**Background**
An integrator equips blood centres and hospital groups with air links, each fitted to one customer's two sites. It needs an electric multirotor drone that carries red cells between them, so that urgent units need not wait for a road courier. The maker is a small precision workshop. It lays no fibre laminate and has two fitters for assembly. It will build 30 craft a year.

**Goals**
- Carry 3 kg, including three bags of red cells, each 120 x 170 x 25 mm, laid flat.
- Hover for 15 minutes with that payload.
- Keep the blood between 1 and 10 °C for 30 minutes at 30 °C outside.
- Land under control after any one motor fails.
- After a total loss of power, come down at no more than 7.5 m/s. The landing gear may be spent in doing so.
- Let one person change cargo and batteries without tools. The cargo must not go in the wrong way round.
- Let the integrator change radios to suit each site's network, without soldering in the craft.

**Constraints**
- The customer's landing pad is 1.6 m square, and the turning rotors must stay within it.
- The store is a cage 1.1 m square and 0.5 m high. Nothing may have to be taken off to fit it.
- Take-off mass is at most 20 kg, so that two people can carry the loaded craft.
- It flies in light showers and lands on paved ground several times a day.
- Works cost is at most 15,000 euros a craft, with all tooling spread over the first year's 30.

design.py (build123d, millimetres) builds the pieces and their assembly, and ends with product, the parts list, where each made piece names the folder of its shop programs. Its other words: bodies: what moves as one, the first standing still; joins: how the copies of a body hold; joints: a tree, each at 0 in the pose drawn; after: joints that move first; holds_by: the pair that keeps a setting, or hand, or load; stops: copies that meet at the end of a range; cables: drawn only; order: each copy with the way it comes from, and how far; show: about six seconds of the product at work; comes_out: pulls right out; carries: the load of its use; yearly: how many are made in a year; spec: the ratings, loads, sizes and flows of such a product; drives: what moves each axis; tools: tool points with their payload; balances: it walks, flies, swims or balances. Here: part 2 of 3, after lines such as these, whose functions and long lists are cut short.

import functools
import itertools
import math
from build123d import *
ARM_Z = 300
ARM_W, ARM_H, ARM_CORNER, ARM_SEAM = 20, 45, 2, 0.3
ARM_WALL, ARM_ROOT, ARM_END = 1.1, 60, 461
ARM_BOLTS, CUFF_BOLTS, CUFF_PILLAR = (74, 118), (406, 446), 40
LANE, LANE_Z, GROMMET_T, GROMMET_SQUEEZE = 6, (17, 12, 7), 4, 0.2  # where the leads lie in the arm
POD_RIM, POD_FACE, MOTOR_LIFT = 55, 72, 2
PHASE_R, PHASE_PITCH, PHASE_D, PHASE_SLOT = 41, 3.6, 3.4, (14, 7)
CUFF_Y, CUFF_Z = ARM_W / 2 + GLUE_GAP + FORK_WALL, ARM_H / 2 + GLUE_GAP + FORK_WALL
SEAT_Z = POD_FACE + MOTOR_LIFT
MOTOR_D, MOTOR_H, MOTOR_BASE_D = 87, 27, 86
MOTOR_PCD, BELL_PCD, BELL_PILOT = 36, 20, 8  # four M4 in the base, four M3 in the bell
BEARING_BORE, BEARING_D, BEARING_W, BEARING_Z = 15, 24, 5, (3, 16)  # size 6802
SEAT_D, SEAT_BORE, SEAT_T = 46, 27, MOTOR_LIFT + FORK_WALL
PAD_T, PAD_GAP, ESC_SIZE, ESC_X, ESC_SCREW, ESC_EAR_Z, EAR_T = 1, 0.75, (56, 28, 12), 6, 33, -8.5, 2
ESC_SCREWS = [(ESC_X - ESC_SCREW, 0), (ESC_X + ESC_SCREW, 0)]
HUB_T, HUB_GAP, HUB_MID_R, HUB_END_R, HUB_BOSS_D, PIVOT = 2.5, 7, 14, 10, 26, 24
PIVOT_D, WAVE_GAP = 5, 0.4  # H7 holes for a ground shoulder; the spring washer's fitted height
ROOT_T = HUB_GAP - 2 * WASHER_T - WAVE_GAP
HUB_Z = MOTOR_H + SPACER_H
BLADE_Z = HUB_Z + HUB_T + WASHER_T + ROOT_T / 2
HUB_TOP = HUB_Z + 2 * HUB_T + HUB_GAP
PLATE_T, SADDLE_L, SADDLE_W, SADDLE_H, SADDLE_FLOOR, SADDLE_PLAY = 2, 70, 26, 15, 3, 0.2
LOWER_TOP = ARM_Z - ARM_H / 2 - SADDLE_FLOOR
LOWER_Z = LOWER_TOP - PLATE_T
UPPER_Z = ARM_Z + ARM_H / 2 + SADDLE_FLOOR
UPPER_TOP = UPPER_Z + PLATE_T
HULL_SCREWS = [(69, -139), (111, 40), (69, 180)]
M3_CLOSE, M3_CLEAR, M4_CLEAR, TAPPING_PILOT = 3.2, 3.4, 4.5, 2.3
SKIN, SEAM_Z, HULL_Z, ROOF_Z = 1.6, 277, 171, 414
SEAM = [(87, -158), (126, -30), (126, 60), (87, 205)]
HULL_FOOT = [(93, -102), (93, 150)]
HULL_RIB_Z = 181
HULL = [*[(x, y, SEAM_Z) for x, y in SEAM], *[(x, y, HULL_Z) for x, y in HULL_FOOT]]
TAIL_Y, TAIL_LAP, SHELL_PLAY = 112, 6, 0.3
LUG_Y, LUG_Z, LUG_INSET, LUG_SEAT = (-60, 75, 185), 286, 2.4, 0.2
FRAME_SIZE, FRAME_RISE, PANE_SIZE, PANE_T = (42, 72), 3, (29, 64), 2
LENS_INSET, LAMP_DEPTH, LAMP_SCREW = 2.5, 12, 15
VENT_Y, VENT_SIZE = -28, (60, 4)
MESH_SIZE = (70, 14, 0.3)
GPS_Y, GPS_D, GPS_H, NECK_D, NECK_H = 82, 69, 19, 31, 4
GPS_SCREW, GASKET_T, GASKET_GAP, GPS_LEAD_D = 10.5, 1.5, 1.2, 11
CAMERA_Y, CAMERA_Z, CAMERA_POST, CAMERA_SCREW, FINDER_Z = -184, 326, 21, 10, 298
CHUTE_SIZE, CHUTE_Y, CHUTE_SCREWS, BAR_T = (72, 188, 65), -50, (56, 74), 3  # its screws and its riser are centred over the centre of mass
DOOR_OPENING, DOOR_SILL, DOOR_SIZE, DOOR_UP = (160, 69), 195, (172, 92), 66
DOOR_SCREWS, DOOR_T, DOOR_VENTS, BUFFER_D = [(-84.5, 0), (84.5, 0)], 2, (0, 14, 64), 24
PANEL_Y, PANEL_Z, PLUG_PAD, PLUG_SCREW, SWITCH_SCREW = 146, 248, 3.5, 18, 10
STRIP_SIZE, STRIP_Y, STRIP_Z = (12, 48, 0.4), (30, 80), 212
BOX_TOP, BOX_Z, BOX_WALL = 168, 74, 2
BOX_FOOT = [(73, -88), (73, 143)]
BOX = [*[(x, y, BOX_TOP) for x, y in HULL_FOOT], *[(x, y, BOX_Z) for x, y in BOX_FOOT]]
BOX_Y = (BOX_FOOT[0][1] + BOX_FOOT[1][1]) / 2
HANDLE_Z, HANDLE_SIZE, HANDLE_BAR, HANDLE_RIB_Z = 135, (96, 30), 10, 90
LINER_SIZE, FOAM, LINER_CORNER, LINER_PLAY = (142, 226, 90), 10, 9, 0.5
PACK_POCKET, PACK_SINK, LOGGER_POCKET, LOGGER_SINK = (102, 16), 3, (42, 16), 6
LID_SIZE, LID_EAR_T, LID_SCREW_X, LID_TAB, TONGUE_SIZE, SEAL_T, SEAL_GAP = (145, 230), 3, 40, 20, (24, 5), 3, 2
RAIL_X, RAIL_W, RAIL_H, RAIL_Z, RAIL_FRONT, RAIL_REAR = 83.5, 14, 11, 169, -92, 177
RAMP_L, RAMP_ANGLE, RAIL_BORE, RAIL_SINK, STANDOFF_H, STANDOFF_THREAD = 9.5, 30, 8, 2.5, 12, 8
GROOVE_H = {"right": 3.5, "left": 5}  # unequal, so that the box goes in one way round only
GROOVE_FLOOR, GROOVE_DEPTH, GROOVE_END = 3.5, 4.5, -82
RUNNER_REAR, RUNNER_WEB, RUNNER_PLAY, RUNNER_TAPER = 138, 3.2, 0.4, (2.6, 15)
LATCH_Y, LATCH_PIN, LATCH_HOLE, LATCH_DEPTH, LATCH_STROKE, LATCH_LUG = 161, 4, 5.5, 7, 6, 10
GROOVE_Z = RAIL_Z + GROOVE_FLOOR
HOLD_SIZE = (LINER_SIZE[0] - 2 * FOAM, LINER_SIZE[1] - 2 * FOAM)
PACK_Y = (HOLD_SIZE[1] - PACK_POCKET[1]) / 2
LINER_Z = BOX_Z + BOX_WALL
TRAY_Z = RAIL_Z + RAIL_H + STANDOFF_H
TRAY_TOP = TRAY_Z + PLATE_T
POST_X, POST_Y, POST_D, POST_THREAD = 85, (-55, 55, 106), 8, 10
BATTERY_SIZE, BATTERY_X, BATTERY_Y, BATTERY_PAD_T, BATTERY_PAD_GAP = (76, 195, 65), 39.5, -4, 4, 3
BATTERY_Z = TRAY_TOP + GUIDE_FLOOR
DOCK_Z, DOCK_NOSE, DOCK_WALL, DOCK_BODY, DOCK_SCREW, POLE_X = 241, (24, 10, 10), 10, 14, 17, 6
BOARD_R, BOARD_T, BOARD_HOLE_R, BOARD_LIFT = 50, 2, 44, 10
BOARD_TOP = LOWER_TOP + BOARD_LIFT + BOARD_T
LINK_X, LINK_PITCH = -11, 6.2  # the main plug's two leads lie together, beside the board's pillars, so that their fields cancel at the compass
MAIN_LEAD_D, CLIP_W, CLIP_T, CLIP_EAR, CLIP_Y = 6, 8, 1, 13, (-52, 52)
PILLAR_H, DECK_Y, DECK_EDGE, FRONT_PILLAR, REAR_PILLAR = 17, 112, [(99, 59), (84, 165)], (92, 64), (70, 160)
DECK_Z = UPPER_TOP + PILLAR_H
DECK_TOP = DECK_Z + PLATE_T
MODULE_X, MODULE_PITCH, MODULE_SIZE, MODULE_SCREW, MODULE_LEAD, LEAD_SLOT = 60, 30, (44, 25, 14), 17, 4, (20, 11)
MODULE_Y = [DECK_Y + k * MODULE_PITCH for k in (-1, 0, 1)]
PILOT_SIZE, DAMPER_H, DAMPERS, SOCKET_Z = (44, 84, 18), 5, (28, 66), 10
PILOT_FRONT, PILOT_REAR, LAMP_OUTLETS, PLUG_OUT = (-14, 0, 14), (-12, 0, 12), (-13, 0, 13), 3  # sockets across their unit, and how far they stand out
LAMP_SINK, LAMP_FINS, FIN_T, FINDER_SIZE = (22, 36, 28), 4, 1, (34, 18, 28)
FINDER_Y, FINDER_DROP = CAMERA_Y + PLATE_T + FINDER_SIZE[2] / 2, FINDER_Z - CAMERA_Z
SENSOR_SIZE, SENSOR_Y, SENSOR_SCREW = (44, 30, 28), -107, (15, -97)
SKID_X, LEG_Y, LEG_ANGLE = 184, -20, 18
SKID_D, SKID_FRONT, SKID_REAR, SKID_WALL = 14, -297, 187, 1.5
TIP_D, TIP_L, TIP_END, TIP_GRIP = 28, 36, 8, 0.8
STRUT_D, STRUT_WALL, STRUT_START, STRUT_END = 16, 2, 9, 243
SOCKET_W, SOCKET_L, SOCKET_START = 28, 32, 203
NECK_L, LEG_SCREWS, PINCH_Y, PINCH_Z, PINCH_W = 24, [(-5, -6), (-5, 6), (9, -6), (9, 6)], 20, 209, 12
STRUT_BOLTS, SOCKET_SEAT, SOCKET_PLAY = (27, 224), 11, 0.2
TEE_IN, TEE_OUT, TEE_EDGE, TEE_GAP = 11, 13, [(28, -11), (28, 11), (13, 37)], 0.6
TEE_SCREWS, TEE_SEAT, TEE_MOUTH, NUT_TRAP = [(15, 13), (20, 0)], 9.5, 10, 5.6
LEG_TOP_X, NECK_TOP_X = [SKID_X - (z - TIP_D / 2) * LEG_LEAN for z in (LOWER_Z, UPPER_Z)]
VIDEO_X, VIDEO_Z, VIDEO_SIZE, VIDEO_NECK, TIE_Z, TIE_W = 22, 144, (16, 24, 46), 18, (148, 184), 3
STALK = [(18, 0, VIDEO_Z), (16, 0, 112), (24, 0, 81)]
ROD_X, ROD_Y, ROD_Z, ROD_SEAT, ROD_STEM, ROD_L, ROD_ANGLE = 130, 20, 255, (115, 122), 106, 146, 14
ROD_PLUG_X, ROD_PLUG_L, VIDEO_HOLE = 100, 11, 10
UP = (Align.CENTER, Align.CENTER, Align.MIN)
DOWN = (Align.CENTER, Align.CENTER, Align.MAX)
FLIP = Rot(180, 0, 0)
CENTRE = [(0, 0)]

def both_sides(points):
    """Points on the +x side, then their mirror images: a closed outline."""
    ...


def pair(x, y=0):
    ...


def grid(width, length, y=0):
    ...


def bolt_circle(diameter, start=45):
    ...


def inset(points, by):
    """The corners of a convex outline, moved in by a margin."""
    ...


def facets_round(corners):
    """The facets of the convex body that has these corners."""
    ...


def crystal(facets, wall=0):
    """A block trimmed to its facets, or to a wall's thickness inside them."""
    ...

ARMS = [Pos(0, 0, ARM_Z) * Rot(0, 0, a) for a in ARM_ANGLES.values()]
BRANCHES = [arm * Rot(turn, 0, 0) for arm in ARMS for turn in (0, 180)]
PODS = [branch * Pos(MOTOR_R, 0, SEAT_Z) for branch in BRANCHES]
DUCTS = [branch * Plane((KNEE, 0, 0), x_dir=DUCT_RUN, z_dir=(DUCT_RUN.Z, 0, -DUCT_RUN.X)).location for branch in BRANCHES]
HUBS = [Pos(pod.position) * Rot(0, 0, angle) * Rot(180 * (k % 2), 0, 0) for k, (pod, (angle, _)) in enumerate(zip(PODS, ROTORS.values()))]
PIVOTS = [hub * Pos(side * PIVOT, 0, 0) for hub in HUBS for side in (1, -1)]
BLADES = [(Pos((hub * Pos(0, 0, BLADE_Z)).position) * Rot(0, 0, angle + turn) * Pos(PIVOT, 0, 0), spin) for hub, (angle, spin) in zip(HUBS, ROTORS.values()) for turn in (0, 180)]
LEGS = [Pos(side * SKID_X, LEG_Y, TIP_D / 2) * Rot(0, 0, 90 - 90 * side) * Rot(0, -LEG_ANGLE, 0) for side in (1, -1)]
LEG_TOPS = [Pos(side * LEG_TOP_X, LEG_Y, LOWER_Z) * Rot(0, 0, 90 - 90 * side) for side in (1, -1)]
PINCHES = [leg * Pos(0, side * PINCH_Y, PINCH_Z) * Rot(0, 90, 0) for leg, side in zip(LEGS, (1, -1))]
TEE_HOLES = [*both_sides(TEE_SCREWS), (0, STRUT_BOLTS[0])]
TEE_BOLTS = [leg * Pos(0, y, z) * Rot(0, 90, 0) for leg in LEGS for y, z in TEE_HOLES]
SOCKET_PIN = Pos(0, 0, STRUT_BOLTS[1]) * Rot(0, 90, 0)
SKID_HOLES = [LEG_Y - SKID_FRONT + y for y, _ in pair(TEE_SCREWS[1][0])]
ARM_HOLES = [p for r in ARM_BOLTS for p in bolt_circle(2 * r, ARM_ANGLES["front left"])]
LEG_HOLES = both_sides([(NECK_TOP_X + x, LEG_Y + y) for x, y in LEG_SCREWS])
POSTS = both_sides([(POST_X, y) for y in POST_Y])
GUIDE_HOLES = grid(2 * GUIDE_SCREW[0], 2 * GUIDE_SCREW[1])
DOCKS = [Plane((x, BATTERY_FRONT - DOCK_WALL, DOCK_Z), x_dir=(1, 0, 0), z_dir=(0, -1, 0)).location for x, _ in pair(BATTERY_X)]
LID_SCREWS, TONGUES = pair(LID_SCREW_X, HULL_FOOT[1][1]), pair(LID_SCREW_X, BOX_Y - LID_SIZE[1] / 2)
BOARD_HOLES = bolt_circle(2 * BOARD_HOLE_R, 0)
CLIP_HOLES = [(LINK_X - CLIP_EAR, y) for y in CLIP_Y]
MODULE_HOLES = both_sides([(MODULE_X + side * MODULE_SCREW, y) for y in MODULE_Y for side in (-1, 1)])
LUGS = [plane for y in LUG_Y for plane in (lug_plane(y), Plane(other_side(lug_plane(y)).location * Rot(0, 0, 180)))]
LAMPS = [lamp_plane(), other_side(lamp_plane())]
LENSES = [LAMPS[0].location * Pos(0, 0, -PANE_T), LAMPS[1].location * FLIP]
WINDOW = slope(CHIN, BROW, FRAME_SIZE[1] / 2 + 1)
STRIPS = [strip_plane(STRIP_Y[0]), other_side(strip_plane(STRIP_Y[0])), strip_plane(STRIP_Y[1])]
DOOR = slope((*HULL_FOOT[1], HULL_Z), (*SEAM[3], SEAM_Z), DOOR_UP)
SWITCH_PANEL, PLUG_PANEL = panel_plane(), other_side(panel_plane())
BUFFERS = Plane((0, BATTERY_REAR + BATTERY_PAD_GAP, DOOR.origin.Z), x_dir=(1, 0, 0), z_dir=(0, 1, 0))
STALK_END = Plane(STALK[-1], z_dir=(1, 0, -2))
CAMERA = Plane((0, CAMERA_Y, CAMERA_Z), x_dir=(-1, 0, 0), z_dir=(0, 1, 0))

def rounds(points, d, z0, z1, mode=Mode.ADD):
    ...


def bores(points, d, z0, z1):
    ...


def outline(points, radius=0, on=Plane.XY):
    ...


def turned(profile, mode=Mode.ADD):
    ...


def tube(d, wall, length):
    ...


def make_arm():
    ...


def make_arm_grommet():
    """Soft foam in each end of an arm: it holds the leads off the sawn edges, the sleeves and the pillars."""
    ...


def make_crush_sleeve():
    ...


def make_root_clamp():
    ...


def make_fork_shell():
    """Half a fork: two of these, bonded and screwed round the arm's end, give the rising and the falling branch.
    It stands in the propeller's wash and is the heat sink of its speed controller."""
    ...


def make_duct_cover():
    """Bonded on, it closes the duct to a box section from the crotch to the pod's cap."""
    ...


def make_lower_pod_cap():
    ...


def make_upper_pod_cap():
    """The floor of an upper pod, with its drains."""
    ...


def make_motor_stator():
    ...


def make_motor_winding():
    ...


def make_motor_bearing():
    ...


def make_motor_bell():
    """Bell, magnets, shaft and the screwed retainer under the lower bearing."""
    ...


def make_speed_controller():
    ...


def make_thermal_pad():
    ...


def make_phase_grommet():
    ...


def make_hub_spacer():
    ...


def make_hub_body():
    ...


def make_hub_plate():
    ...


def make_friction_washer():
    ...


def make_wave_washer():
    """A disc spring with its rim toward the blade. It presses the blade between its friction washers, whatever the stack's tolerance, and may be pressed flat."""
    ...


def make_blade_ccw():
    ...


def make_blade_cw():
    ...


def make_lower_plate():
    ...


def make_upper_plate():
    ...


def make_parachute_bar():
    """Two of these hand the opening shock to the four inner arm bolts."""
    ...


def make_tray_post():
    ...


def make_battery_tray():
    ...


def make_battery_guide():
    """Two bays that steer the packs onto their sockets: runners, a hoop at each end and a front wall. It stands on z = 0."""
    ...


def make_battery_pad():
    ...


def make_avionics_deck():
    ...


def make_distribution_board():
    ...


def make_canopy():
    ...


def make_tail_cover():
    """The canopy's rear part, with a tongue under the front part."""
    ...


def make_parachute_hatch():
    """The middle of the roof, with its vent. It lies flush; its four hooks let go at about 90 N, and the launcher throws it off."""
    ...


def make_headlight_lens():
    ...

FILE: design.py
def make_camera_window():
    with BuildPart() as pane:
        with BuildSketch():
            RectangleRounded(*PANE_SIZE, 1)
        extrude(amount=PANE_T)
    return pane.part


def make_camera_bracket():
    with BuildPart() as bracket:
        extrude(outline(both_sides([(16, FINDER_DROP - 7), (CAMERA_POST + 6, -6), (CAMERA_POST + 6, 12)]), 3), PLATE_T)
        bores(CENTRE, 10, 0, PLATE_T)
        bores(pair(CAMERA_POST) + pair(CAMERA_SCREW) + pair(CAMERA_SCREW, FINDER_DROP), M3_CLEAR, 0, PLATE_T)
    return bracket.part


def make_hull():
    facets = facets_round(both_sides(HULL))
    with BuildPart() as bosses:
        for x, y in both_sides(HULL_SCREWS):
            with BuildSketch(Plane.XY.offset(LOWER_Z)):
                SlotCenterPoint((x + math.copysign(15, x), y), (x, y), 9)
            extrude(amount=-9)
        with Locations(*LUGS), Locations((0, SEAM_Z - LUG_Z, 0)):
            Box(12, 12, LUG_INSET + 7, align=(Align.CENTER, Align.MAX, Align.MAX))
        with BuildSketch(PLUG_PANEL.offset(-PLUG_PAD)):
            SlotCenterToCenter(2 * PLUG_SCREW, 19)
        extrude(amount=PLUG_PAD - SKIN / 2)
        with BuildSketch(Plane.XY.offset(HULL_RIB_Z)):  # a rib round the foot, above the rails
            add(outline(both_sides(SEAM)))
            add(outline(inset(both_sides(HULL_FOOT), 2.5)), mode=Mode.SUBTRACT)
        extrude(amount=SKIN)
        add(crystal(facets), mode=Mode.INTERSECT)
    with BuildPart() as hull:
        add(crystal(facets))
        add(crystal([f for f in facets if f.z_dir.Z > -0.99], SKIN), mode=Mode.SUBTRACT)
        extrude(outline(inset(both_sides(SEAM), 4), on=Plane.XY.offset(SEAM_Z)), -SKIN, mode=Mode.SUBTRACT)
        add(bosses.part)
        bores(both_sides(HULL_SCREWS), 4, LOWER_Z - 7, LOWER_Z)
        # Lugs for the canopy's screws
        for lug in LUGS:
            side_view = [(-LUG_INSET, SEAM_Z - LUG_Z), (-LUG_INSET, 5), (-LUG_INSET - 1, 7), (-LUG_INSET - 7, 7), (-LUG_INSET - 7, SEAM_Z - LUG_Z)]
            extrude(outline(side_view, on=Plane(lug.origin, x_dir=lug.z_dir, z_dir=-lug.x_dir)), 6, both=True)
        with Locations(*LUGS):
            bores(CENTRE, 4, -LUG_INSET - 7, -LUG_INSET)
        # Openings for the leg sockets, the antenna and the video lead
        with Locations(*[leg * Pos(0, 0, SOCKET_START) for leg in LEGS]):
            Box(SOCKET_W + 2 * SHELL_PLAY, SOCKET_L + 2 * SHELL_PLAY, 62, align=UP, mode=Mode.SUBTRACT)
        with Locations(Plane((0, ROD_Y, ROD_Z), z_dir=(1, 0, 0))):
            rounds(CENTRE, 13, *ROD_SEAT)
            bores(CENTRE, 6.6, 0, ROD_X)  # SMA bulkhead, 1/4-36
            bores(CENTRE, VIDEO_HOLE, -ROD_X, 0)
        # Battery opening, the way in for the box, main plug and arming switch
        with Locations((0, HULL_FOOT[1][1], DOOR_SILL)):
            Box(DOOR_OPENING[0], 100, DOOR_OPENING[1], align=(Align.CENTER, Align.MIN, Align.MIN), mode=Mode.SUBTRACT)
        with Locations(DOOR):
            rounds(DOOR_SCREWS, 8, -7, 0)
            bores(DOOR_SCREWS, 4, -7, 0)
        with Locations((0, HULL_FOOT[1][1], HULL_RIB_Z)):
            Box(2 * SEAM[2][0], 30, HULL_RIB_Z, align=DOWN, mode=Mode.SUBTRACT)
        with Locations(PLUG_PANEL):
            Box(24.6, 12.6, 3 * PLUG_PAD, mode=Mode.SUBTRACT)
            bores(pair(PLUG_SCREW), M3_CLEAR, -PLUG_PAD, 0)
        with Locations(SWITCH_PANEL):
            bores(CENTRE, 9, -SKIN, 0)
            bores(pair(SWITCH_SCREW), M3_CLEAR, -SKIN, 0)
    return hull.part


def make_battery_door():
    """Its two hollow buffers press the packs onto their sockets, and are the finger holes."""
    with BuildPart() as buffers:
        with Locations(BUFFERS):
            rounds(pair(BATTERY_X), BUFFER_D, 0, 100)
        with Locations(DOOR.origin):
            Box(DOOR_OPENING[0] - 1, 40, DOOR_T)
        split(bisect_by=DOOR.offset(DOOR_T / 2), keep=Keep.BOTTOM)
    with BuildPart() as door:
        with BuildSketch(DOOR):
            RectangleRounded(*DOOR_SIZE, 6)
            with Locations(*DOOR_SCREWS):
                Circle(5)
            with Locations(*[(x, y) for x in {side * x for x in DOOR_VENTS for side in (1, -1)} for y in (-20, 20)]):
                SlotOverall(26, 4, rotation=90, mode=Mode.SUBTRACT)
        extrude(amount=DOOR_T)
        add(buffers.part)
        with Locations(BUFFERS):
            bores(pair(BATTERY_X), BUFFER_D - 2 * SKIN, SKIN, 100)
        with Locations(DOOR):
            bores(DOOR_SCREWS, M3_CLEAR, 0, DOOR_T)
    return door.part


def box_runner(side, groove):
    """A web on the box's deck and a lip that slides in the rail's groove, both tapered at the nose."""
    face, lip, (taper, run) = RAIL_X - RAIL_W / 2 - RUNNER_PLAY, groove - RUNNER_PLAY, RUNNER_TAPER
    back, nose = face - RUNNER_WEB, GROOVE_END - lip / 2

    def plan(outer):
        return [(side * x, y) for x, y in [(back, nose), (outer - taper, nose), (outer, nose + run), (outer, RUNNER_REAR), (back, RUNNER_REAR)]]

    with BuildPart() as runner:
        with BuildSketch(Plane.YZ):
            SlotCenterPoint((RUNNER_REAR, GROOVE_Z + lip / 2), (GROOVE_END, GROOVE_Z + lip / 2), lip)
        extrude(amount=RAIL_X, both=True)
        extrude(outline(plan(face + GROOVE_DEPTH), on=Plane.XY.offset(GROOVE_Z)), lip, mode=Mode.INTERSECT)
        extrude(outline(plan(face), on=Plane.XY.offset(BOX_TOP)), GROOVE_Z + lip - BOX_TOP)
    return runner.part


def make_cargo_box():
    facets = facets_round(both_sides(BOX))
    rear, mouth = HULL_FOOT[1][1], [size + 2 * LINER_PLAY for size in LINER_SIZE[:2]]
    with BuildPart() as handle:
        with BuildSketch(Plane((0, rear, HANDLE_Z))):
            RectangleRounded(HANDLE_SIZE[0] + 2 * HANDLE_BAR, 2 * (HANDLE_SIZE[1] + HANDLE_BAR), 2 * HANDLE_BAR)
            RectangleRounded(HANDLE_SIZE[0], 2 * HANDLE_SIZE[1], HANDLE_BAR, mode=Mode.SUBTRACT)
        extrude(amount=HANDLE_BAR)
        fillet(handle.edges().filter_by(Axis.Z, reverse=True), 2)
    with BuildPart() as ribs:  # between rear wall and liner, they carry the handle's roots up to the deck
        with Locations(*[(x, y, HANDLE_RIB_Z) for x, y in pair((HANDLE_SIZE[0] + HANDLE_BAR) / 2, BOX_Y + mouth[1] / 2)]):
            Box(HANDLE_BAR, HANDLE_BAR, BOX_TOP - HANDLE_RIB_Z, align=(Align.CENTER, Align.MIN, Align.MIN))
        add(crystal(facets, BOX_WALL / 2), mode=Mode.INTERSECT)
    with BuildPart() as box:
        add([crystal(facets), handle.part])
        add(crystal(facets, BOX_WALL), mode=Mode.SUBTRACT)
        add(ribs.part)
        with Locations((0, BOX_Y, BOX_TOP)):  # a collar under the deck locates the liner
            Box(mouth[0] + 2 * SKIN, mouth[1] + 2 * SKIN, 6, align=DOWN)
            Box(*mouth, 6, align=DOWN, mode=Mode.SUBTRACT)
        # Runners, latch lugs, the lid's two keepers and two screw bosses, and a drain
        add([box_runner(1, GROOVE_H["right"]), box_runner(-1, GROOVE_H["left"])])
        with BuildSketch(Plane.XY.offset(BOX_TOP)), Locations(*pair(POST_X - 1, LATCH_Y)):
            SlotCenterToCenter(2, 12)
            Rectangle(14, LATCH_Y - rear + 8, align=(Align.CENTER, Align.MAX))
        extrude(amount=-LATCH_LUG)
        with Locations(*[(x, y - SHELL_PLAY, BOX_TOP) for x, y in TONGUES]):
            Box(TONGUE_SIZE[0] + 6, TONGUE_SIZE[1] + 2, LID_EAR_T + 3, align=(Align.CENTER, Align.MAX, Align.MIN))
            Box(TONGUE_SIZE[0] + 2 * SHELL_PLAY, TONGUE_SIZE[1], LID_EAR_T + 0.2, align=(Align.CENTER, Align.MAX, Align.MIN), mode=Mode.SUBTRACT)
        rounds(LID_SCREWS, 9, BOX_TOP - 9, BOX_TOP)
        bores(LID_SCREWS, 4, BOX_TOP - 9, BOX_TOP)
        bores(pair(POST_X, LATCH_Y), 7, BOX_TOP - LATCH_LUG, BOX_TOP)
        bores([(0, BOX_FOOT[1][1] - 8)], 4, BOX_Z, LINER_Z)
    return box.part


def cargo_rail(groove):
    """A rail whose groove looks to -x."""
    rise, holes = RAMP_L * math.tan(math.radians(RAMP_ANGLE)), POST_X - RAIL_X
    with BuildPart() as rail:
        # The ramp at the rear end presses the latch pin back as the box goes home
        extrude(outline([(RAIL_FRONT, 0), (RAIL_REAR - RAMP_L, 0), (RAIL_REAR, rise), (RAIL_REAR, RAIL_H), (RAIL_FRONT, RAIL_H)], on=Plane.YZ), RAIL_W / 2, both=True)
        with BuildSketch(Plane.YZ.offset(-RAIL_W / 2)):
            SlotCenterPoint((RAIL_REAR, GROOVE_FLOOR + groove / 2), (GROOVE_END, GROOVE_FLOOR + groove / 2), groove)
        extrude(amount=GROOVE_DEPTH, mode=Mode.SUBTRACT)
        bores([(holes, LATCH_Y)], LATCH_HOLE, 0, LATCH_DEPTH)
        bores([(holes, y) for y in POST_Y], M4_CLEAR, 0, RAIL_H)
        bores([(holes, y) for y in POST_Y], RAIL_BORE, 0, RAIL_SINK)
    return rail.part


def make_right_rail():
    return cargo_rail(GROOVE_H["right"])


def make_left_rail():
    with BuildPart() as rail:
        add(cargo_rail(GROOVE_H["left"]))
        mirror(about=Plane.YZ, mode=Mode.REPLACE)
    return rail.part


def make_box_liner():
    """Closed-cell foam; it lifts out to be washed."""
    with BuildPart() as liner:
        Box(*LINER_SIZE, align=UP)
        with BuildSketch(Plane.XY.offset(FOAM)):
            RectangleRounded(*HOLD_SIZE, LINER_CORNER)
        extrude(amount=LINER_SIZE[2], mode=Mode.SUBTRACT)
        with BuildSketch(Plane.XY.offset(FOAM)), Locations((0, -PACK_Y), (0, PACK_Y)):
            SlotOverall(*PACK_POCKET)
        extrude(amount=-PACK_SINK, mode=Mode.SUBTRACT)
        with BuildSketch(Plane.XY.offset(FOAM)):
            SlotOverall(*LOGGER_POCKET)
        extrude(amount=-LOGGER_SINK, mode=Mode.SUBTRACT)
    return liner.part


def make_box_lid():
    """Two tongues go under the box's keepers, and two thumb screws draw the rear tab down on the deck. It stands on z = 0."""
    rear = BOX_Y + LID_SIZE[1] / 2
    with BuildPart() as lid:
        with Locations((0, BOX_Y, 0)):
            Box(*LID_SIZE, FOAM + SKIN, align=UP)
        extrude(outline(both_sides([(LID_SCREW_X + 10, rear - SKIN), (LID_SCREW_X + 10, rear + LID_TAB)])), LID_EAR_T)
        fillet(lid.edges().filter_by(Axis.Z).group_by(Axis.Y)[-1], 8)
        with Locations(*TONGUES):
            Box(TONGUE_SIZE[0], TONGUE_SIZE[1], LID_EAR_T, align=(Align.CENTER, Align.MAX, Align.MIN))
        chamfer(lid.edges().filter_by(Axis.X).group_by(Axis.Y)[0].group_by(Axis.Z)[-1], 1)
        with Locations((0, BOX_Y, 0)):
            Box(*[size - 2 * SKIN for size in LID_SIZE], FOAM, align=UP, mode=Mode.SUBTRACT)
        bores(LID_SCREWS, M3_CLEAR, 0, LID_EAR_T)
    return lid.part


def make_lid_pad():
    with BuildPart() as pad:
        with BuildSketch():
            RectangleRounded(*[size - 2 * (SKIN + SHELL_PLAY) for size in LID_SIZE], 2)
        extrude(amount=FOAM)
    return pad.part


def make_lid_gasket():
    """Soft closed-cell foam, under 20 kPa when the lid squeezes it by a third."""
    with BuildPart() as gasket:
        with BuildSketch():
            RectangleRounded(HOLD_SIZE[0] + 16, HOLD_SIZE[1] + 16, LINER_CORNER + 8)
            RectangleRounded(HOLD_SIZE[0] + 6, HOLD_SIZE[1] + 6, LINER_CORNER + 3, mode=Mode.SUBTRACT)
        extrude(amount=SEAL_T)
    return gasket.part


def make_antenna_gasket():
    with BuildPart() as gasket:
        Cylinder(NECK_D / 2, GASKET_T, align=UP)
        bores(CENTRE, GPS_LEAD_D, 0, GASKET_T)
        bores(pair(GPS_SCREW), M3_CLEAR, 0, GASKET_T)
    return gasket.part


# ---- Legs

def make_right_leg_socket():
    """Its shoulders bear under the lower plate, and its neck runs through that to the upper one: the two plates take the leg's moment as a couple.
    Its origin is where the strut's axis meets the lower plate."""
    leg, top = LEG_TOPS[0].inverse() * LEGS[0], UPPER_Z - LOWER_Z
    with BuildPart() as socket:
        for length, end in ((SOCKET_L, 0), (NECK_L, top)):
            with BuildSketch(Plane(leg * Pos(0, 0, SOCKET_START))) as section:
                Rectangle(SOCKET_W, length)
                chamfer(section.vertices(), 1)
            extrude(amount=150)
            split(bisect_by=Plane.XY.offset(end), keep=Keep.BOTTOM)
        with Locations(leg):
            bores(CENTRE, STRUT_D + SOCKET_PLAY, SOCKET_START, STRUT_END)
            with Locations((0, 0, SOCKET_START)):
                Cone(STRUT_D / 2 + 0.8, STRUT_D / 2, 0.8, align=UP, mode=Mode.SUBTRACT)
            # Pinch ears and slit at the back
            with Locations((0, PINCH_Y, PINCH_Z)):
                Box(PINCH_W, 10, 2 * (PINCH_Z - SOCKET_START))
            with Locations((0, 0, SOCKET_START)):
                Box(1.5, SOCKET_L, 30, align=(Align.CENTER, Align.MIN, Align.MIN), mode=Mode.SUBTRACT)
        with Locations(LEG_TOPS[0].inverse() * PINCHES[0]):
            bores(CENTRE, M3_CLEAR, 0, PINCH_W / 2)
            bores(CENTRE, 4, -PINCH_W / 2, 0)
        with Locations(leg * SOCKET_PIN):  # the cross screw that keeps the skid in line
            bores(CENTRE, M3_CLEAR, 0, SOCKET_W)
            bores(CENTRE, 6.5, SOCKET_SEAT, SOCKET_W)
            bores(CENTRE, 4, -SOCKET_W, 0)
        bores([(NECK_TOP_X - LEG_TOP_X + x, y) for x, y in LEG_SCREWS], 5, top - 10, top)
    return socket.part


def make_left_leg_socket():
    with BuildPart() as socket:
        add(make_right_leg_socket())
        mirror(about=Plane.XZ, mode=Mode.REPLACE)
    return socket.part


def make_strut():
    with BuildPart() as strut:
        add(tube(STRUT_D, STRUT_WALL, STRUT_END - STRUT_START))
        with Locations(Plane.YZ):
            bores([(0, z - STRUT_START) for z in STRUT_BOLTS], M3_CLOSE, -STRUT_D, STRUT_D)
    return strut.part


def make_skid():
    with BuildPart() as skid:
        add(tube(SKID_D, SKID_WALL, SKID_REAR - SKID_FRONT))
        with Locations(Plane.YZ):
            bores([(0, z) for z in SKID_HOLES], M3_CLOSE, -SKID_D, SKID_D)
    return skid.part


def tee_side(side, thickness):
    """One side of the clamp for strut and skid. It is cut level and open underneath, so that the skid can flex right down to the ground."""
    level = Plane(Rot(0, LEG_ANGLE, 0))
    with BuildPart() as tee:
        extrude(outline(both_sides(TEE_EDGE), on=Plane.YZ.offset(side * TEE_GAP / 2)), side * (thickness - TEE_GAP / 2))
        split(bisect_by=level.offset(0.5 - SKID_D / 2))
        with Locations(level):
            Box(TEE_MOUTH, 2 * TEE_EDGE[0][0], SKID_D, align=DOWN, mode=Mode.SUBTRACT)
        bores(CENTRE, STRUT_D, STRUT_START, TEE_EDGE[-1][1])
        Cylinder(SKID_D / 2, 2 * TEE_EDGE[0][0], rotation=(90, 0, 0), mode=Mode.SUBTRACT)
        with Locations(Plane.YZ):
            bores(TEE_HOLES, M3_CLEAR, -thickness, thickness)
    return tee.part


def make_tee_half():
    """The outer side, with traps for the ISO 10511 M3 nuts."""
    with BuildPart() as tee:
        add(tee_side(1, TEE_OUT))
        with BuildSketch(Plane.YZ.offset(TEE_SEAT)), Locations(*TEE_HOLES):
            RegularPolygon(NUT_TRAP / 2, 6, major_radius=False, rotation=90)
        extrude(amount=TEE_OUT, mode=Mode.SUBTRACT)
    return tee.part


def make_tee_cap():
    return tee_side(-1, TEE_IN)


def make_skid_tip():
    with BuildPart() as tip:
        rounds(CENTRE, TIP_D, -TIP_END, TIP_L - TIP_END)
        fillet(tip.edges().sort_by(Axis.Z)[0], 7)
        fillet(tip.edges().sort_by(Axis.Z)[-1], 3)
        bores(CENTRE, SKID_D - TIP_GRIP, 0, TIP_L)
    return tip.part


VIDEO_BACK, VIDEO_JACK = VIDEO_X - VIDEO_SIZE[0] / 2, [(STALK[0][0] - VIDEO_X, 0)]


def make_transmitter_cradle():
    with BuildPart() as cradle:
        with BuildSketch():
            with Locations((VIDEO_BACK, 0)):
                Rectangle(VIDEO_BACK - 4, STRUT_D + 1, align=(Align.MAX, Align.CENTER))
            Circle(STRUT_D / 2, mode=Mode.SUBTRACT)
        extrude(amount=VIDEO_SIZE[2])
    return cradle.part


# ---- Bought units

def sockets(places, width=8):
    """Keyed sockets with their plugs, each at (x, y, z, direction)."""
    with Locations(*[Pos(x, y, z) * Rot(0, 0, angle) for x, y, z, angle in places]):
        Box(2 * PLUG_OUT, width, 4.5)
        with Locations((0, 0, 2.5)):
            Box(5, width / 3, 1)


def make_video_transmitter():
    thick, wide, long = VIDEO_SIZE
    with BuildPart() as unit:
        Box(thick, wide, long, align=UP)
        fillet(unit.edges().filter_by(Axis.Z), 2)
        with Locations((1, 0, long)):
            Box(10, 14, VIDEO_NECK, align=UP)
        with Locations(*[(-3, side * wide / 2, z) for side in (-1, 1) for z in range(9, 37, 3)]):
            Box(6, 3, 1.5, mode=Mode.SUBTRACT)
        rounds(VIDEO_JACK, 6.35, -7.5, 0)  # SMA jack, 1/4-36
    return unit.part


def make_video_stalk():
    with BuildPart() as stalk:
        with BuildLine():
            path = Spline(*STALK, tangents=[(0, 0, -1), STALK_END.z_dir])
        with BuildSketch(Plane(STALK[0])):
            Circle(2)
        sweep(path=path)
        with Locations(STALK[0]):
            rounds(CENTRE, 8.5, -10.5, -1)  # SMA coupling nut
            bores(CENTRE, 6.35, -8, 0)
    return stalk.part


def make_video_antenna():
    with BuildPart() as dome:
        Cylinder(13, 18, align=UP)
        fillet(dome.edges().filter_by(GeomType.CIRCLE), 6)
    return dome.part


def make_cable_tie():
    r, half, far = STRUT_D / 2, VIDEO_SIZE[1] / 2, VIDEO_BACK + VIDEO_SIZE[0]
    with BuildPart() as tie:
        with BuildSketch():
            for grow, mode in ((1, Mode.ADD), (0, Mode.SUBTRACT)):
                Circle(r + grow, mode=mode)
                Polygon((0, -r - grow), (VIDEO_BACK, -half - grow), (far + grow, -half - grow), (far + grow, half + grow), (VIDEO_BACK, half + grow), (0, r + grow), align=None, mode=mode)
            with Locations((-r - 2.5, 0)):
                Rectangle(4, 5)
        extrude(amount=TIE_W / 2, both=True)
    return tie.part


def make_lead_clip():
    """A P-clip that holds the main plug's two leads off the lower plate's cut edges. Its origin is its screw hole."""
    with BuildPart() as clip:
        with BuildSketch(Plane.XZ):
            with Locations((CLIP_EAR, 0)):
                Rectangle(CLIP_EAR + CLIP_W / 2, 2 * CLIP_T, align=(Align.MAX, Align.MIN))
            with Locations((CLIP_EAR, CLIP_T + MAIN_LEAD_D / 2)):
                SlotCenterToCenter(LINK_PITCH, MAIN_LEAD_D + 2 * CLIP_T)
                SlotCenterToCenter(LINK_PITCH, MAIN_LEAD_D, mode=Mode.SUBTRACT)
        extrude(amount=CLIP_W / 2, both=True)
        bores(CENTRE, M3_CLEAR, 0, 2 * CLIP_T)
    return clip.part


def make_rod_antenna():
    """Its origin is the elbow; the SMA stem points to -x."""
    with BuildPart() as rod:
        turned([(0, 6), (4, 6), (5.5, 4), (5.5, -40), (4.2, -43), (3.5, 2 - ROD_L), (2, -ROD_L), (0, -ROD_L)])
    with BuildPart() as antenna:
        add(rod.part, rotation=(0, -ROD_ANGLE, 0))
        with Locations(Plane.YZ):
            rounds(CENTRE, 9, ROD_SEAT[1] - ROD_X, 0)
            rounds(CENTRE, 6.35, ROD_STEM - ROD_X, 0)
    return antenna.part


def make_satellite_antenna():
    r = GPS_D / 2
    with BuildPart() as puck:
        turned([(0, 0), (NECK_D / 2, 0), (NECK_D / 2 + 3, 3), (r - 2, 8), (r, 9), (r, 15), (r - 2, 16.5), (r - 14, GPS_H), (0, GPS_H)])
        bores(pair(GPS_SCREW), 3, 0, 7)
    return puck.part


def make_headlight():
    """Its fins stand upright and far enough apart to shed its heat in the canopy's still air."""
    width, height, depth = LAMP_SINK
    with BuildPart() as lamp:
        turned([(0, 8), (4, 7.5), (7, 5), (7, 0), (0, 0)])
        with BuildSketch():
            Rectangle(width, height)
            SlotCenterToCenter(2 * LAMP_SCREW, 8)
        extrude(amount=-EAR_T)
        with GridLocations((width - FIN_T) / (LAMP_FINS - 1), 0, LAMP_FINS, 1):
            Box(FIN_T, height, depth, align=DOWN)
        bores(pair(LAMP_SCREW), M3_CLEAR, -EAR_T, 0)
    return lamp.part


def make_camera():
    with BuildPart() as camera:
        Box(28, 28, 24, align=DOWN)
        fillet(camera.edges().filter_by(Axis.Z), 3)
        turned([(0, -24), (7, -24), (7, -34), (9, -35), (9, -41), (7.5, -41), (7, -40), (0, -41)])
        Box(7, 4.5, PLUG_OUT, align=UP)
        bores(pair(CAMERA_SCREW), 3, -6, 0)
    return camera.part


def make_landing_camera():
    """It looks down: a lens and, beside it, the window of its laser rangefinder."""
    with BuildPart() as finder:
        Box(*FINDER_SIZE, align=UP)
        with Locations(Plane.XZ.offset(FINDER_SIZE[1] / 2)):
            rounds(pair(7, FINDER_SIZE[2] / 2), 11, 0, 3)
            bores([(7, FINDER_SIZE[2] / 2)], 7, 2, 3)  # the lens, sunk in its rim
        with Locations((0, FINDER_SIZE[1] / 2, FINDER_SIZE[2] / 2)):
            Box(8, 2 * PLUG_OUT, 4.5)
        bores(pair(CAMERA_SCREW), 3, 0, 6)
    return finder.part

def make_flight_controller():
    width, length, height = PILOT_SIZE
    z = SOCKET_Z - DAMPER_H
    with BuildPart() as pilot:
        Box(width, length, height, align=UP)
        fillet(pilot.edges().filter_by(Axis.Z), 2)
        with Locations((0, 0, height)):
            Box(38, 38, 12, align=UP)
        chamfer(pilot.edges().group_by(Axis.Z)[-1], 2)
        sockets([(side * width / 2, y, z, 0) for side in (-1, 1) for y in (-MODULE_PITCH, 0, MODULE_PITCH)])
        sockets([(x, -length / 2, z, 90) for x in PILOT_FRONT] + [(x, length / 2, z, 90) for x in PILOT_REAR])
    return pilot.part


def deck_module(outlets=(), fins=0):
    """A cased module whose main socket looks to +x; its supply or its antenna leads plug in from below."""
    length, width, height = MODULE_SIZE
    with BuildPart() as module:
        Box(length, width, height, align=UP)
        fillet(module.edges().filter_by(Axis.Z), 2)
        sockets([(length / 2, 0, SOCKET_Z, 0), *[(x, -width / 2, SOCKET_Z, 90) for x in outlets]])
        with Locations(*pair(MODULE_LEAD)):
            Box(4.5, 8, PLUG_OUT, align=DOWN)
        bores(pair(MODULE_SCREW), 3, 0, 6)
        if fins:
            with Locations((0, 0, height)), GridLocations(0, 4, 1, fins):
                Box(length - 8, 2, 4, mode=Mode.SUBTRACT)
    return module.part


def make_power_sensor():
    with BuildPart() as sensor:
        Box(*SENSOR_SIZE, align=DOWN)
        fillet(sensor.edges().filter_by(Axis.Z), 3)
        sockets([(0, SENSOR_SIZE[1] / 2, -6, 90)])
        bores(pair(SENSOR_SCREW[0], SENSOR_SCREW[1] - SENSOR_Y), 3, -6, 0)
    return sensor.part


def make_parachute():
    """Its origin is the middle of its screws, where the riser is anchored."""
    with BuildPart() as launcher:
        with Locations((0, CHUTE_Y, 0)):
            Box(*CHUTE_SIZE, align=UP)
        fillet(launcher.edges().filter_by(Axis.Z), 8)
        chamfer(launcher.edges().group_by(Axis.Z)[-1], 2)
        sockets([(PILOT_FRONT[1], CHUTE_Y + CHUTE_SIZE[1] / 2, DECK_TOP + SOCKET_Z - UPPER_TOP - BAR_T, 90)])
        bores(grid(*CHUTE_SCREWS), 4, 0, 10)
    return launcher.part


def make_battery():
    length, height = BATTERY_SIZE[1:]
    with BuildPart() as pack:
        Box(*BATTERY_SIZE, align=UP)
        fillet(pack.edges().filter_by(Axis.Y), 3)
        with Locations(Plane((0, -length / 2, DOCK_Z - BATTERY_Z), x_dir=(1, 0, 0), z_dir=(0, 1, 0))):  # the plug, sunk in its front
            Box(*[size + 0.4 for size in DOCK_NOSE], align=UP, mode=Mode.SUBTRACT)
        with BuildSketch(Plane((0, length / 2, height - 12))):  # pull loop
            RectangleRounded(50, 48, 8)
            RectangleRounded(42, 40, 4, mode=Mode.SUBTRACT)
        extrude(amount=5)
    return pack.part


def make_battery_socket():
    """Its flange lies on z = 0, and its tapered nose points to -z."""
    width, height, reach = DOCK_NOSE
    with BuildPart() as socket:
        Box(width, height, DOCK_WALL + reach, align=DOWN)
        chamfer(socket.edges().group_by(Axis.Z)[0], 1.5)
        Box(2 * DOCK_SCREW + 8, height + 4, EAR_T, align=UP)
        Box(width, height + 2, DOCK_BODY, align=UP)
        bores(pair(DOCK_SCREW), M3_CLEAR, 0, EAR_T)
    return socket.part


def make_strip_antenna():
    with BuildPart() as strip:
        Box(*STRIP_SIZE, align=UP)
    return strip.part


def make_antenna_plug():
    """A right-angle SMA plug: its origin is the end of the rod antenna's stem, and its lead leaves to +y."""
    with BuildPart() as plug:
        with Locations(Plane.YZ):
            rounds(CENTRE, 8.5, -2, 5)
            bores(CENTRE, 6.35, 0, 5)
        with Locations((ROD_PLUG_X - ROD_STEM, 0, 0)):
            Box(2 * (ROD_STEM - ROD_PLUG_X - 2), 7, 7)
            with Locations(Plane.ZX):
                rounds(CENTRE, 4, 0, ROD_PLUG_L)
    return plug.part


def make_main_socket():
    with BuildPart() as socket:
        with BuildSketch():
            SlotCenterToCenter(2 * PLUG_SCREW, 14)
        extrude(amount=-6)
        with Locations((0, 0, PLUG_PAD)):
            Box(24, 12, 16, align=DOWN)
        bores(pair(PLUG_SCREW), 3, -6, 0)
        bores(pair(POLE_X), 7, PLUG_PAD - 11.5, PLUG_PAD)
    return socket.part


def make_main_plug():
    with BuildPart() as plug:
        Box(24, 12, 18, align=UP)
        fillet(plug.edges().filter_by(Axis.Y).group_by(Axis.Z)[-1], 6)
        with Locations((0, 0, 11)):
            Cylinder(3.5, 12, rotation=(90, 0, 0), mode=Mode.SUBTRACT)
        rounds(pair(POLE_X), 7, -11, 0)
    return plug.part


def make_arming_switch():
    with BuildPart() as switch:
        Box(2 * SWITCH_SCREW + 8, 12, 8, align=DOWN)
        rounds(CENTRE, 8, 0, SKIN + 2)
        bores(pair(SWITCH_SCREW), 3, -6, 0)
    return switch.part


def make_damper():
    with BuildPart() as damper:
        Box(12, 12, DAMPER_H, align=UP)
    return damper.part


def make_vent_mesh():
    with BuildPart() as mesh:
        Box(*MESH_SIZE, align=DOWN)
    return mesh.part


def make_latch_body():
    with BuildPart() as body:
        rounds(CENTRE, 6, 0, LATCH_LUG)
        with BuildSketch():
            RegularPolygon(4, 6, major_radius=False)
        extrude(amount=-12)
        bores(CENTRE, LATCH_PIN + 0.1, -12, LATCH_LUG)
        bores(CENTRE, 6, -4 - LATCH_STROKE, -2)
    return body.part


def make_latch_pin():
    r, top = LATCH_PIN / 2, LATCH_LUG + LATCH_STROKE
    with BuildPart() as pin:
        turned([(0, top), (r - 0.5, top), (r, top - 0.5), (r, -2), (2.9, -2), (2.9, -4), (r, -4), (r, -12.2), (4, -12.2), (4, -18), (7, -20), (7, -23), (0, -24)])
    return pin.part


def pocketed(pocket, height):
    """A cold pack or the logger, a little smaller than its pocket."""
    with BuildPart() as pack:
        with BuildSketch():
            SlotOverall(*[size - 0.5 for size in pocket])
        extrude(amount=height)
        fillet(pack.edges().group_by(Axis.Z)[-1], 3)
    return pack.part


# ---- Standard parts

def screw(d, length, head, key):
    """A shank under a head of that profile, with a hexagon socket."""
    with BuildPart() as piece:
        turned([(0, -length), (0.38 * d, -length), (d / 2, 0.12 * d - length), *head, (0, head[-1][1])])
        with BuildSketch(Plane.XY.offset(head[-1][1])):
            RegularPolygon(key / 2, 6, major_radius=False)
        extrude(amount=-0.4 * d, mode=Mode.SUBTRACT)
    return piece.part


def cap_screw(d, length):
    r, key = {3: (2.75, 2.5), 4: (3.5, 3)}[d]
    return screw(d, length, [(d / 2, 0), (r, 0), (r, 0.9 * d), (r - 0.1 * d, d)], key)


def button_screw(d, length):
    return screw(d, length, [(d / 2, 0), (0.95 * d, 0), (0.95 * d, 0.1 * d), (0.75 * d, 0.36 * d), (0.42 * d, 0.55 * d)], d / 2 + 0.5)


def sunk_screw(d, length):
    return screw(d, length, [(d / 2, -0.62 * d), (1.12 * d, 0)], d / 2 + 0.5)


def make_pivot_bolt():
    """A low-head shoulder screw: blade and cheeks bear on its ground shoulder, and its nut seats on the shoulder's end."""
    r, shoulder = PIVOT_D / 2 - 0.01, HUB_TOP - HUB_Z
    return screw(4, shoulder + 7, [(2, -shoulder), (r, -shoulder), (r, 0), (4.5, 0), (4.5, 2.2), (4.2, 2.5)], 2.5)


def make_thumb_screw():
    return screw(3, 8, [(1.5, 0), (3, 0), (3, 5), (6, 5), (6, 7.5)], 2)


def make_tapping_screw():
    with BuildPart() as piece:
        turned([(0, -9.5), (0.3, -9.5), (1.45, -7.2), (1.45, 0), (2.75, 0), (2.75, 1.4), (1.8, 2.4), (0, 2.4)])
        with Locations(Pos(0, 0, 2.4), Pos(0, 0, 2.4) * Rot(0, 0, 90)):
            Box(3, 0.7, 1.3, align=DOWN, mode=Mode.SUBTRACT)
    return piece.part


def hexagon(d, flats, height, collar=0):
    """A nut or a threaded pillar; a lock nut has a collar."""
    with BuildPart() as piece:
        with BuildSketch():
            RegularPolygon(flats / 2, 6, major_radius=False)
        extrude(amount=height)
        if collar:
            rounds(CENTRE, 0.9 * flats, height, height + collar)
        bores(CENTRE, d, 0, height + collar)
    return piece.part


def make_rail_standoff():
    with BuildPart() as standoff:
        with BuildSketch():
            RegularPolygon(3.5, 6, major_radius=False)
        extrude(amount=STANDOFF_H)
        rounds(CENTRE, 4, STANDOFF_H, STANDOFF_H + STANDOFF_THREAD)
        bores(CENTRE, 4, 0, STANDOFF_THREAD + 1)
    return standoff.part


def insert(d, length):
    with BuildPart() as piece:
        rounds(CENTRE, d + 1, -length, 0)
        bores(CENTRE, d, -length, 0)
    return piece.part


def at(points, z, turn=Location(), on=Location()):
    return [on * Pos(x, y, z) * turn for x, y in points]


if __name__ == "__main__":
    arm, sleeve, clamp, shell, duct_cover = make_arm(), make_crush_sleeve(), make_root_clamp(), make_fork_shell(), make_duct_cover()
    upper_cap, lower_cap, arm_grommet, phase_grommet = make_upper_pod_cap(), make_lower_pod_cap(), make_arm_grommet(), make_phase_grommet()
    stator, winding, bearing, bell, esc, pad = make_motor_stator(), make_motor_winding(), make_motor_bearing(), make_motor_bell(), make_speed_controller(), make_thermal_pad()
    spacer, hub_body, hub_plate, blade_ccw, blade_cw = make_hub_spacer(), make_hub_body(), make_hub_plate(), make_blade_ccw(), make_blade_cw()
    standoff, post, strut, skid, tee, tee_cap, tip = make_rail_standoff(), make_tray_post(), make_strut(), make_skid(), make_tee_half(), make_tee_cap(), make_skid_tip()
    lens, lamp, tie, damper, strip, bar = make_headlight_lens(), make_headlight(), make_cable_tie(), make_damper(), make_strip_antenna(), make_parachute_bar()
    battery, battery_socket, battery_pad, lead_clip = make_battery(), make_battery_socket(), make_battery_pad(), make_lead_clip()
    converter, radio, latch_body, latch_pin, cold_pack = deck_module(fins=5), deck_module(), make_latch_body(), make_latch_pin(), pocketed(PACK_POCKET, 60)
    m3x6, m3x8, m3x12, m3x25, m4x10, m4x16, m4x65 = button_screw(3, 6), button_screw(3, 8), cap_screw(3, 12), button_screw(3, 25), button_screw(4, 10), button_screw(4, 16), cap_screw(4, 65)
    pivot_bolt, motor_screw, cuff_screw, tapping, thumb = make_pivot_bolt(), sunk_screw(4, 10), sunk_screw(3, 12), make_tapping_screw(), make_thumb_screw()
    nut3, nut4, washer, wave_washer = hexagon(3, 5.5, 2.4, 1.6), hexagon(4, 7, 3.2, 1.8), make_friction_washer(), make_wave_washer()
    insert3, insert4, insert6 = insert(3, 5), insert(4, 8), insert(6, LATCH_LUG)
    board_pillar, deck_pillar, tail_pillar, cuff_pillar = [hexagon(3, 5.5, height) for height in (BOARD_LIFT, PILLAR_H, DECK_Z - LOWER_TOP, CUFF_PILLAR)]
    hold_z = LINER_Z + FOAM
    assembly = Compound(children=[
        Pos(0, 0, LOWER_Z) * make_lower_plate(),  # Lower plate-1
        Pos(0, 0, UPPER_Z) * make_upper_plate(),  # Upper plate-1
        *[p * Pos(ARM_ROOT, 0, LOWER_TOP - ARM_Z) * clamp for p in BRANCHES],  # Root clamp
        *[p * arm for p in ARMS],  # Arm
        *[p * Pos(x, 0, -ARM_H / 2) * sleeve for p in ARMS for x in ARM_BOLTS],  # Crush sleeve
        *[p * Pos(x, 0, 0) * Rot(0, 90, 0) * arm_grommet for p in ARMS for x in (ARM_ROOT, ARM_END - GROMMET_T)],  # Arm grommet
        *[p * m4x65 for p in at(ARM_HOLES, LOWER_Z, FLIP)],  # Arm bolt
        *[p * nut4 for p in at(ARM_HOLES[:4], UPPER_TOP + BAR_T) + at(ARM_HOLES[4:], UPPER_TOP)],  # Arm nut
        *[p * shell for p in BRANCHES],  # Fork shell
        *[p * Pos(x, 0, -CUFF_PILLAR / 2) * cuff_pillar for p in ARMS for x in CUFF_BOLTS],  # Cuff pillar
        *[p * Pos(x, 0, CUFF_Z) * cuff_screw for p in BRANCHES for x in CUFF_BOLTS],  # Cuff screw
        *[p * duct_cover for p in DUCTS],  # Duct cover
        *[p * Pos(0, 0, POD_RIM - SEAT_Z) * FLIP * upper_cap for p in PODS[::2]],  # Upper pod cap
        *[p * Pos(0, 0, POD_RIM - SEAT_Z) * FLIP * lower_cap for p in PODS[1::2]],  # Lower pod cap
        *[p * Pos(-PHASE_R, 0, -MOTOR_LIFT) * phase_grommet for p in PODS],  # Phase grommet
        *[p * stator for p in PODS],  # Motor stator
        *[p * winding for p in PODS],  # Motor winding
        *[p * Pos(0, 0, z) * bearing for p in PODS for z in BEARING_Z],  # Motor bearing
        *[p * bell for p in HUBS],  # Motor bell
        *[p * motor_screw for pod in PODS for p in at(bolt_circle(MOTOR_PCD), -SEAT_T, FLIP, pod)],  # Motor screw
        *[p * Pos(ESC_X, 0, -SEAT_T - PAD_GAP) * pad for p in PODS],  # Thermal pad
        *[p * Pos(ESC_X, 0, -SEAT_T - PAD_GAP) * esc for p in PODS],  # Speed controller
        *[p * m3x8 for pod in PODS for p in at(ESC_SCREWS, ESC_EAR_Z - EAR_T, FLIP, pod)],  # Controller screw
        *[p * Pos(0, 0, MOTOR_H) * spacer for p in HUBS],  # Hub spacer
        *[p * Pos(0, 0, HUB_Z) * hub_body for p in HUBS],  # Hub body
        *[p * Pos(0, 0, HUB_TOP - HUB_T) * hub_plate for p in HUBS],  # Hub plate
        *[p * m3x25 for hub in HUBS for p in at(bolt_circle(BELL_PCD), HUB_TOP, on=hub)],  # Hub screw
        *[p * blade_ccw for p, spin in BLADES if spin > 0],  # Blade CCW
        *[p * blade_cw for p, spin in BLADES if spin < 0],  # Blade CW
        *[p * Pos(0, 0, z) * washer for p in PIVOTS for z in (HUB_Z + HUB_T, BLADE_Z + ROOT_T / 2)],  # Friction washer
        *[p * Pos(0, 0, HUB_TOP - HUB_T - WAVE_GAP) * wave_washer for p in PIVOTS],  # Wave washer
        *[p * Pos(0, 0, HUB_TOP) * pivot_bolt for p in PIVOTS],  # Pivot bolt
        *[p * Pos(0, 0, HUB_Z) * FLIP * nut4 for p in PIVOTS],  # Pivot nut
        *[p * lead_clip for p in at(CLIP_HOLES, LOWER_TOP)],  # Lead clip
        *[p * m3x12 for p in at(CLIP_HOLES, LOWER_Z, FLIP)],  # Clip screw
        *[p * nut3 for p in at(CLIP_HOLES, LOWER_TOP + 2 * CLIP_T)],  # Clip nut
        *[p * board_pillar for p in at(BOARD_HOLES, LOWER_TOP)],  # Board pillar
        Pos(0, 0, BOARD_TOP - BOARD_T) * make_distribution_board(),  # Distribution board-1
        *[p * m3x6 for p in at(BOARD_HOLES, LOWER_Z, FLIP) + at(BOARD_HOLES, BOARD_TOP)],  # Board screw
        Pos(0, SENSOR_Y, UPPER_Z) * make_power_sensor(),  # Power sensor-1
        *[p * m3x6 for p in at(pair(*SENSOR_SCREW), UPPER_TOP)],  # Sensor screw
        *[p * deck_pillar for p in at(pair(*FRONT_PILLAR), UPPER_TOP)],  # Deck pillar
        *[p * tail_pillar for p in at(pair(*REAR_PILLAR), LOWER_TOP)],  # Tail pillar
        Pos(0, 0, DECK_Z) * make_avionics_deck(),  # Avionics deck-1
        *[p * m3x8 for p in at(pair(*REAR_PILLAR), LOWER_Z, FLIP) + at(pair(*FRONT_PILLAR), UPPER_Z, FLIP) + at(both_sides([FRONT_PILLAR, REAR_PILLAR]), DECK_TOP)],  # Deck screw
        *[p * damper for p in at(grid(*DAMPERS, DECK_Y), DECK_TOP)],  # Damper
        Pos(0, DECK_Y, DECK_TOP + DAMPER_H) * make_flight_controller(),  # Flight controller-1
        Pos(-MODULE_X, MODULE_Y[0], DECK_TOP) * deck_module(LAMP_OUTLETS, 5),  # Converter 12 V-1
        *[Pos(-MODULE_X, y, DECK_TOP) * converter for y in MODULE_Y[1:]],  # Converter 5 V
        Pos(MODULE_X, MODULE_Y[0], DECK_TOP) * Rot(0, 0, 180) * radio,  # Cellular modem-1
        Pos(MODULE_X, MODULE_Y[1], DECK_TOP) * Rot(0, 0, 180) * radio,  # Receiver-1
        Pos(MODULE_X, MODULE_Y[2], DECK_TOP) * Rot(0, 0, 180) * radio,  # Telemetry radio-1
        *[p * m3x6 for p in at(MODULE_HOLES, DECK_Z, FLIP)],  # Module screw
        *[Pos(0, 0, UPPER_TOP) * Rot(0, 0, turn) * bar for turn in (0, 180)],  # Parachute bar
        Pos(0, 0, UPPER_TOP + BAR_T) * make_parachute(),  # Parachute-1
        *[p * m4x10 for p in at(grid(*CHUTE_SCREWS), UPPER_TOP, FLIP)],  # Parachute screw
        *[p * post for p in at(POSTS, TRAY_TOP)],  # Tray post
        *[p * m4x10 for p in at(POSTS, LOWER_TOP)],  # Post screw
        Pos(0, 0, TRAY_Z) * make_battery_tray(),  # Battery tray-1
        Pos(0, 0, TRAY_TOP) * make_battery_guide(),  # Battery guide-1
        *[p * tapping for p in at(GUIDE_HOLES, TRAY_Z, FLIP)],  # Guide screw
        *[p * battery_socket for p in DOCKS],  # Battery socket
        *[p * tapping for dock in DOCKS for p in at(pair(DOCK_SCREW), EAR_T, on=dock)],  # Battery socket screw
        *[p * battery for p in at(pair(BATTERY_X, BATTERY_Y), BATTERY_Z)],  # Battery
        *[p * standoff for p in at(POSTS, RAIL_Z + RAIL_H)],  # Rail standoff
        Pos(RAIL_X, 0, RAIL_Z) * make_right_rail(),  # Right rail-1
        Pos(-RAIL_X, 0, RAIL_Z) * make_left_rail(),  # Left rail-1
        *[p * m4x16 for p in at(POSTS, RAIL_Z + RAIL_SINK, FLIP)],  # Rail screw
        Location() * make_hull(),  # Hull-1
        *[p * insert3 for p in at(both_sides(HULL_SCREWS), LOWER_Z)],  # Hull insert
        *[p * m3x8 for p in at(both_sides(HULL_SCREWS), LOWER_TOP)],  # Hull screw
        *[p.offset(-LUG_INSET).location * insert3 for p in LUGS],  # Lug insert
        *[p.offset(-LUG_SEAT).location * m3x8 for p in LUGS],  # Canopy screw
        Location() * make_battery_door(),  # Battery door-1
        *[p * battery_pad for p in at(pair(BATTERY_X), 0, FLIP, BUFFERS.location)],  # Battery pad
        *[p * insert3 for p in at(DOOR_SCREWS, 0, on=DOOR.location)],  # Door insert
        *[p * thumb for p in at(DOOR_SCREWS, DOOR_T, on=DOOR.location) + at(LID_SCREWS, BOX_TOP + LID_EAR_T)],  # Thumb screw
        PLUG_PANEL.offset(-PLUG_PAD).location * make_main_socket(),  # Main socket-1
        PLUG_PANEL.location * make_main_plug(),  # Main plug-1
        SWITCH_PANEL.offset(-SKIN).location * make_arming_switch(),  # Arming switch-1
        *[p * m3x8 for p in at(pair(PLUG_SCREW), 0, on=PLUG_PANEL.location)],  # Panel screw
        *[p * m3x6 for p in at(pair(SWITCH_SCREW), 0, on=SWITCH_PANEL.location)],  # Switch screw
        Pos(ROD_X, ROD_Y, ROD_Z) * make_rod_antenna(),  # Rod antenna-1
        Pos(ROD_SEAT[0], ROD_Y, ROD_Z) * Rot(0, -90, 0) * hexagon(6.35, 8, 2.5),  # Antenna nut-1
        Pos(ROD_STEM, ROD_Y, ROD_Z) * make_antenna_plug(),  # Antenna plug-1
        *[p.location * strip for p in STRIPS],  # Strip antenna
        Location() * make_canopy(),  # Canopy-1
        Pos(0, VENT_Y, ROOF_Z - SKIN) * make_vent_mesh(),  # Vent mesh-1
        Location() * make_tail_cover(),  # Tail cover-1
        Location() * make_parachute_hatch(),  # Parachute hatch-1
        *[p * lens for p in LENSES],  # Headlight lens
        *[p.offset(-LAMP_DEPTH).location * lamp for p in LAMPS],  # Headlight
        *[p * tapping for plane in LAMPS for p in at(pair(LAMP_SCREW), -LAMP_DEPTH - EAR_T, FLIP, plane.location)],  # Headlight screw
        WINDOW.location * make_camera_window(),  # Camera window-1
        CAMERA.location * make_camera_bracket(),  # Camera bracket-1
        CAMERA.location * make_camera(),  # Camera-1
        CAMERA.location * Pos(0, FINDER_DROP, PLATE_T) * make_landing_camera(),  # Landing camera-1
        *[p * m3x6 for p in at(pair(CAMERA_SCREW), PLATE_T, on=CAMERA.location) + at(pair(CAMERA_SCREW, FINDER_DROP), 0, FLIP, CAMERA.location)],  # Camera screw
        *[p * tapping for p in at(pair(CAMERA_POST), PLATE_T, on=CAMERA.location)],  # Bracket screw
        Pos(0, GPS_Y, ROOF_Z + NECK_H) * make_antenna_gasket(),  # Antenna gasket-1
        Pos(0, GPS_Y, ROOF_Z + NECK_H + GASKET_GAP) * make_satellite_antenna(),  # Satellite antenna-1
        *[p * m3x12 for p in at(pair(GPS_SCREW, GPS_Y), ROOF_Z - 2, FLIP)],  # Antenna screw
        *[p * m4x10 for p in at(LEG_HOLES, UPPER_TOP)],  # Leg bolt
        *[p * insert4 for p in at(LEG_HOLES, UPPER_Z)],  # Leg insert
        LEG_TOPS[0] * make_right_leg_socket(),  # Right leg socket-1
        LEG_TOPS[1] * make_left_leg_socket(),  # Left leg socket-1
        *[p * Pos(0, 0, -PINCH_W / 2) * FLIP * insert3 for p in PINCHES],  # Pinch insert
        *[p * Pos(0, 0, PINCH_W / 2) * m3x12 for p in PINCHES],  # Pinch screw
        *[p * Pos(0, 0, STRUT_START) * strut for p in LEGS],  # Strut
        *[p * SOCKET_PIN * Pos(0, 0, -SOCKET_W / 2) * FLIP * insert3 for p in LEGS],  # Socket insert
        *[p * SOCKET_PIN * Pos(0, 0, SOCKET_SEAT) * m3x25 for p in LEGS],  # Socket screw
        *[p * tee for p in LEGS],  # Tee half
        *[p * tee_cap for p in LEGS],  # Tee cap
        *[p * Pos(0, 0, -TEE_IN) * FLIP * m3x25 for p in TEE_BOLTS],  # Tee screw
        *[p * Pos(0, 0, TEE_SEAT) * nut3 for p in TEE_BOLTS],  # Tee nut
        *[Pos(side * SKID_X, SKID_FRONT, TIP_D / 2) * Rot(0, -side * LEG_ANGLE, 0) * Rot(-90, 0, 0) * skid for side in (1, -1)],  # Skid
        *[p * tip for p in at(pair(-SKID_X, SKID_FRONT), TIP_D / 2, Rot(-90, 0, 0))],  # Front skid tip
        *[p * tip for p in at(pair(-SKID_X, SKID_REAR), TIP_D / 2, Rot(90, 0, 0))],  # Rear skid tip
        LEGS[1] * Pos(0, 0, VIDEO_Z) * make_transmitter_cradle(),  # Transmitter cradle-1
        LEGS[1] * Pos(VIDEO_X, 0, VIDEO_Z) * make_video_transmitter(),  # Video transmitter-1
        LEGS[1] * make_video_stalk(),  # Video stalk-1
        LEGS[1] * STALK_END.location * make_video_antenna(),  # Video antenna-1
        *[LEGS[1] * Pos(0, 0, z) * tie for z in TIE_Z],  # Cable tie
        Location() * make_cargo_box(),  # Cargo box-1
        Pos(0, BOX_Y, LINER_Z) * make_box_liner(),  # Box liner-1
        Pos(0, BOX_Y, LINER_Z + LINER_SIZE[2] + SEAL_GAP - SEAL_T) * make_lid_gasket(),  # Lid gasket-1
        Pos(0, 0, BOX_TOP) * make_box_lid(),  # Box lid-1
        Pos(0, BOX_Y, BOX_TOP) * make_lid_pad(),  # Lid pad-1
        *[p * insert3 for p in at(LID_SCREWS, BOX_TOP)],  # Lid insert
        *[Pos(0, BOX_Y + y, hold_z - PACK_SINK) * cold_pack for y in (-PACK_Y, PACK_Y)],  # Cold pack
        Pos(0, BOX_Y, hold_z - LOGGER_SINK) * pocketed(LOGGER_POCKET, LOGGER_SINK),  # Logger-1
        *[p * insert6 for p in at(pair(POST_X, LATCH_Y), BOX_TOP - LATCH_LUG, FLIP)],  # Latch insert
        *[p * latch_body for p in at(pair(POST_X, LATCH_Y), BOX_TOP - LATCH_LUG)],  # Latch body
        *[p * latch_pin for p in at(pair(POST_X, LATCH_Y), BOX_TOP - LATCH_LUG)],  # Latch pin
    ])



RED, BLACK, GREY = "#c0281e rubber", "black rubber", "grey rubber"
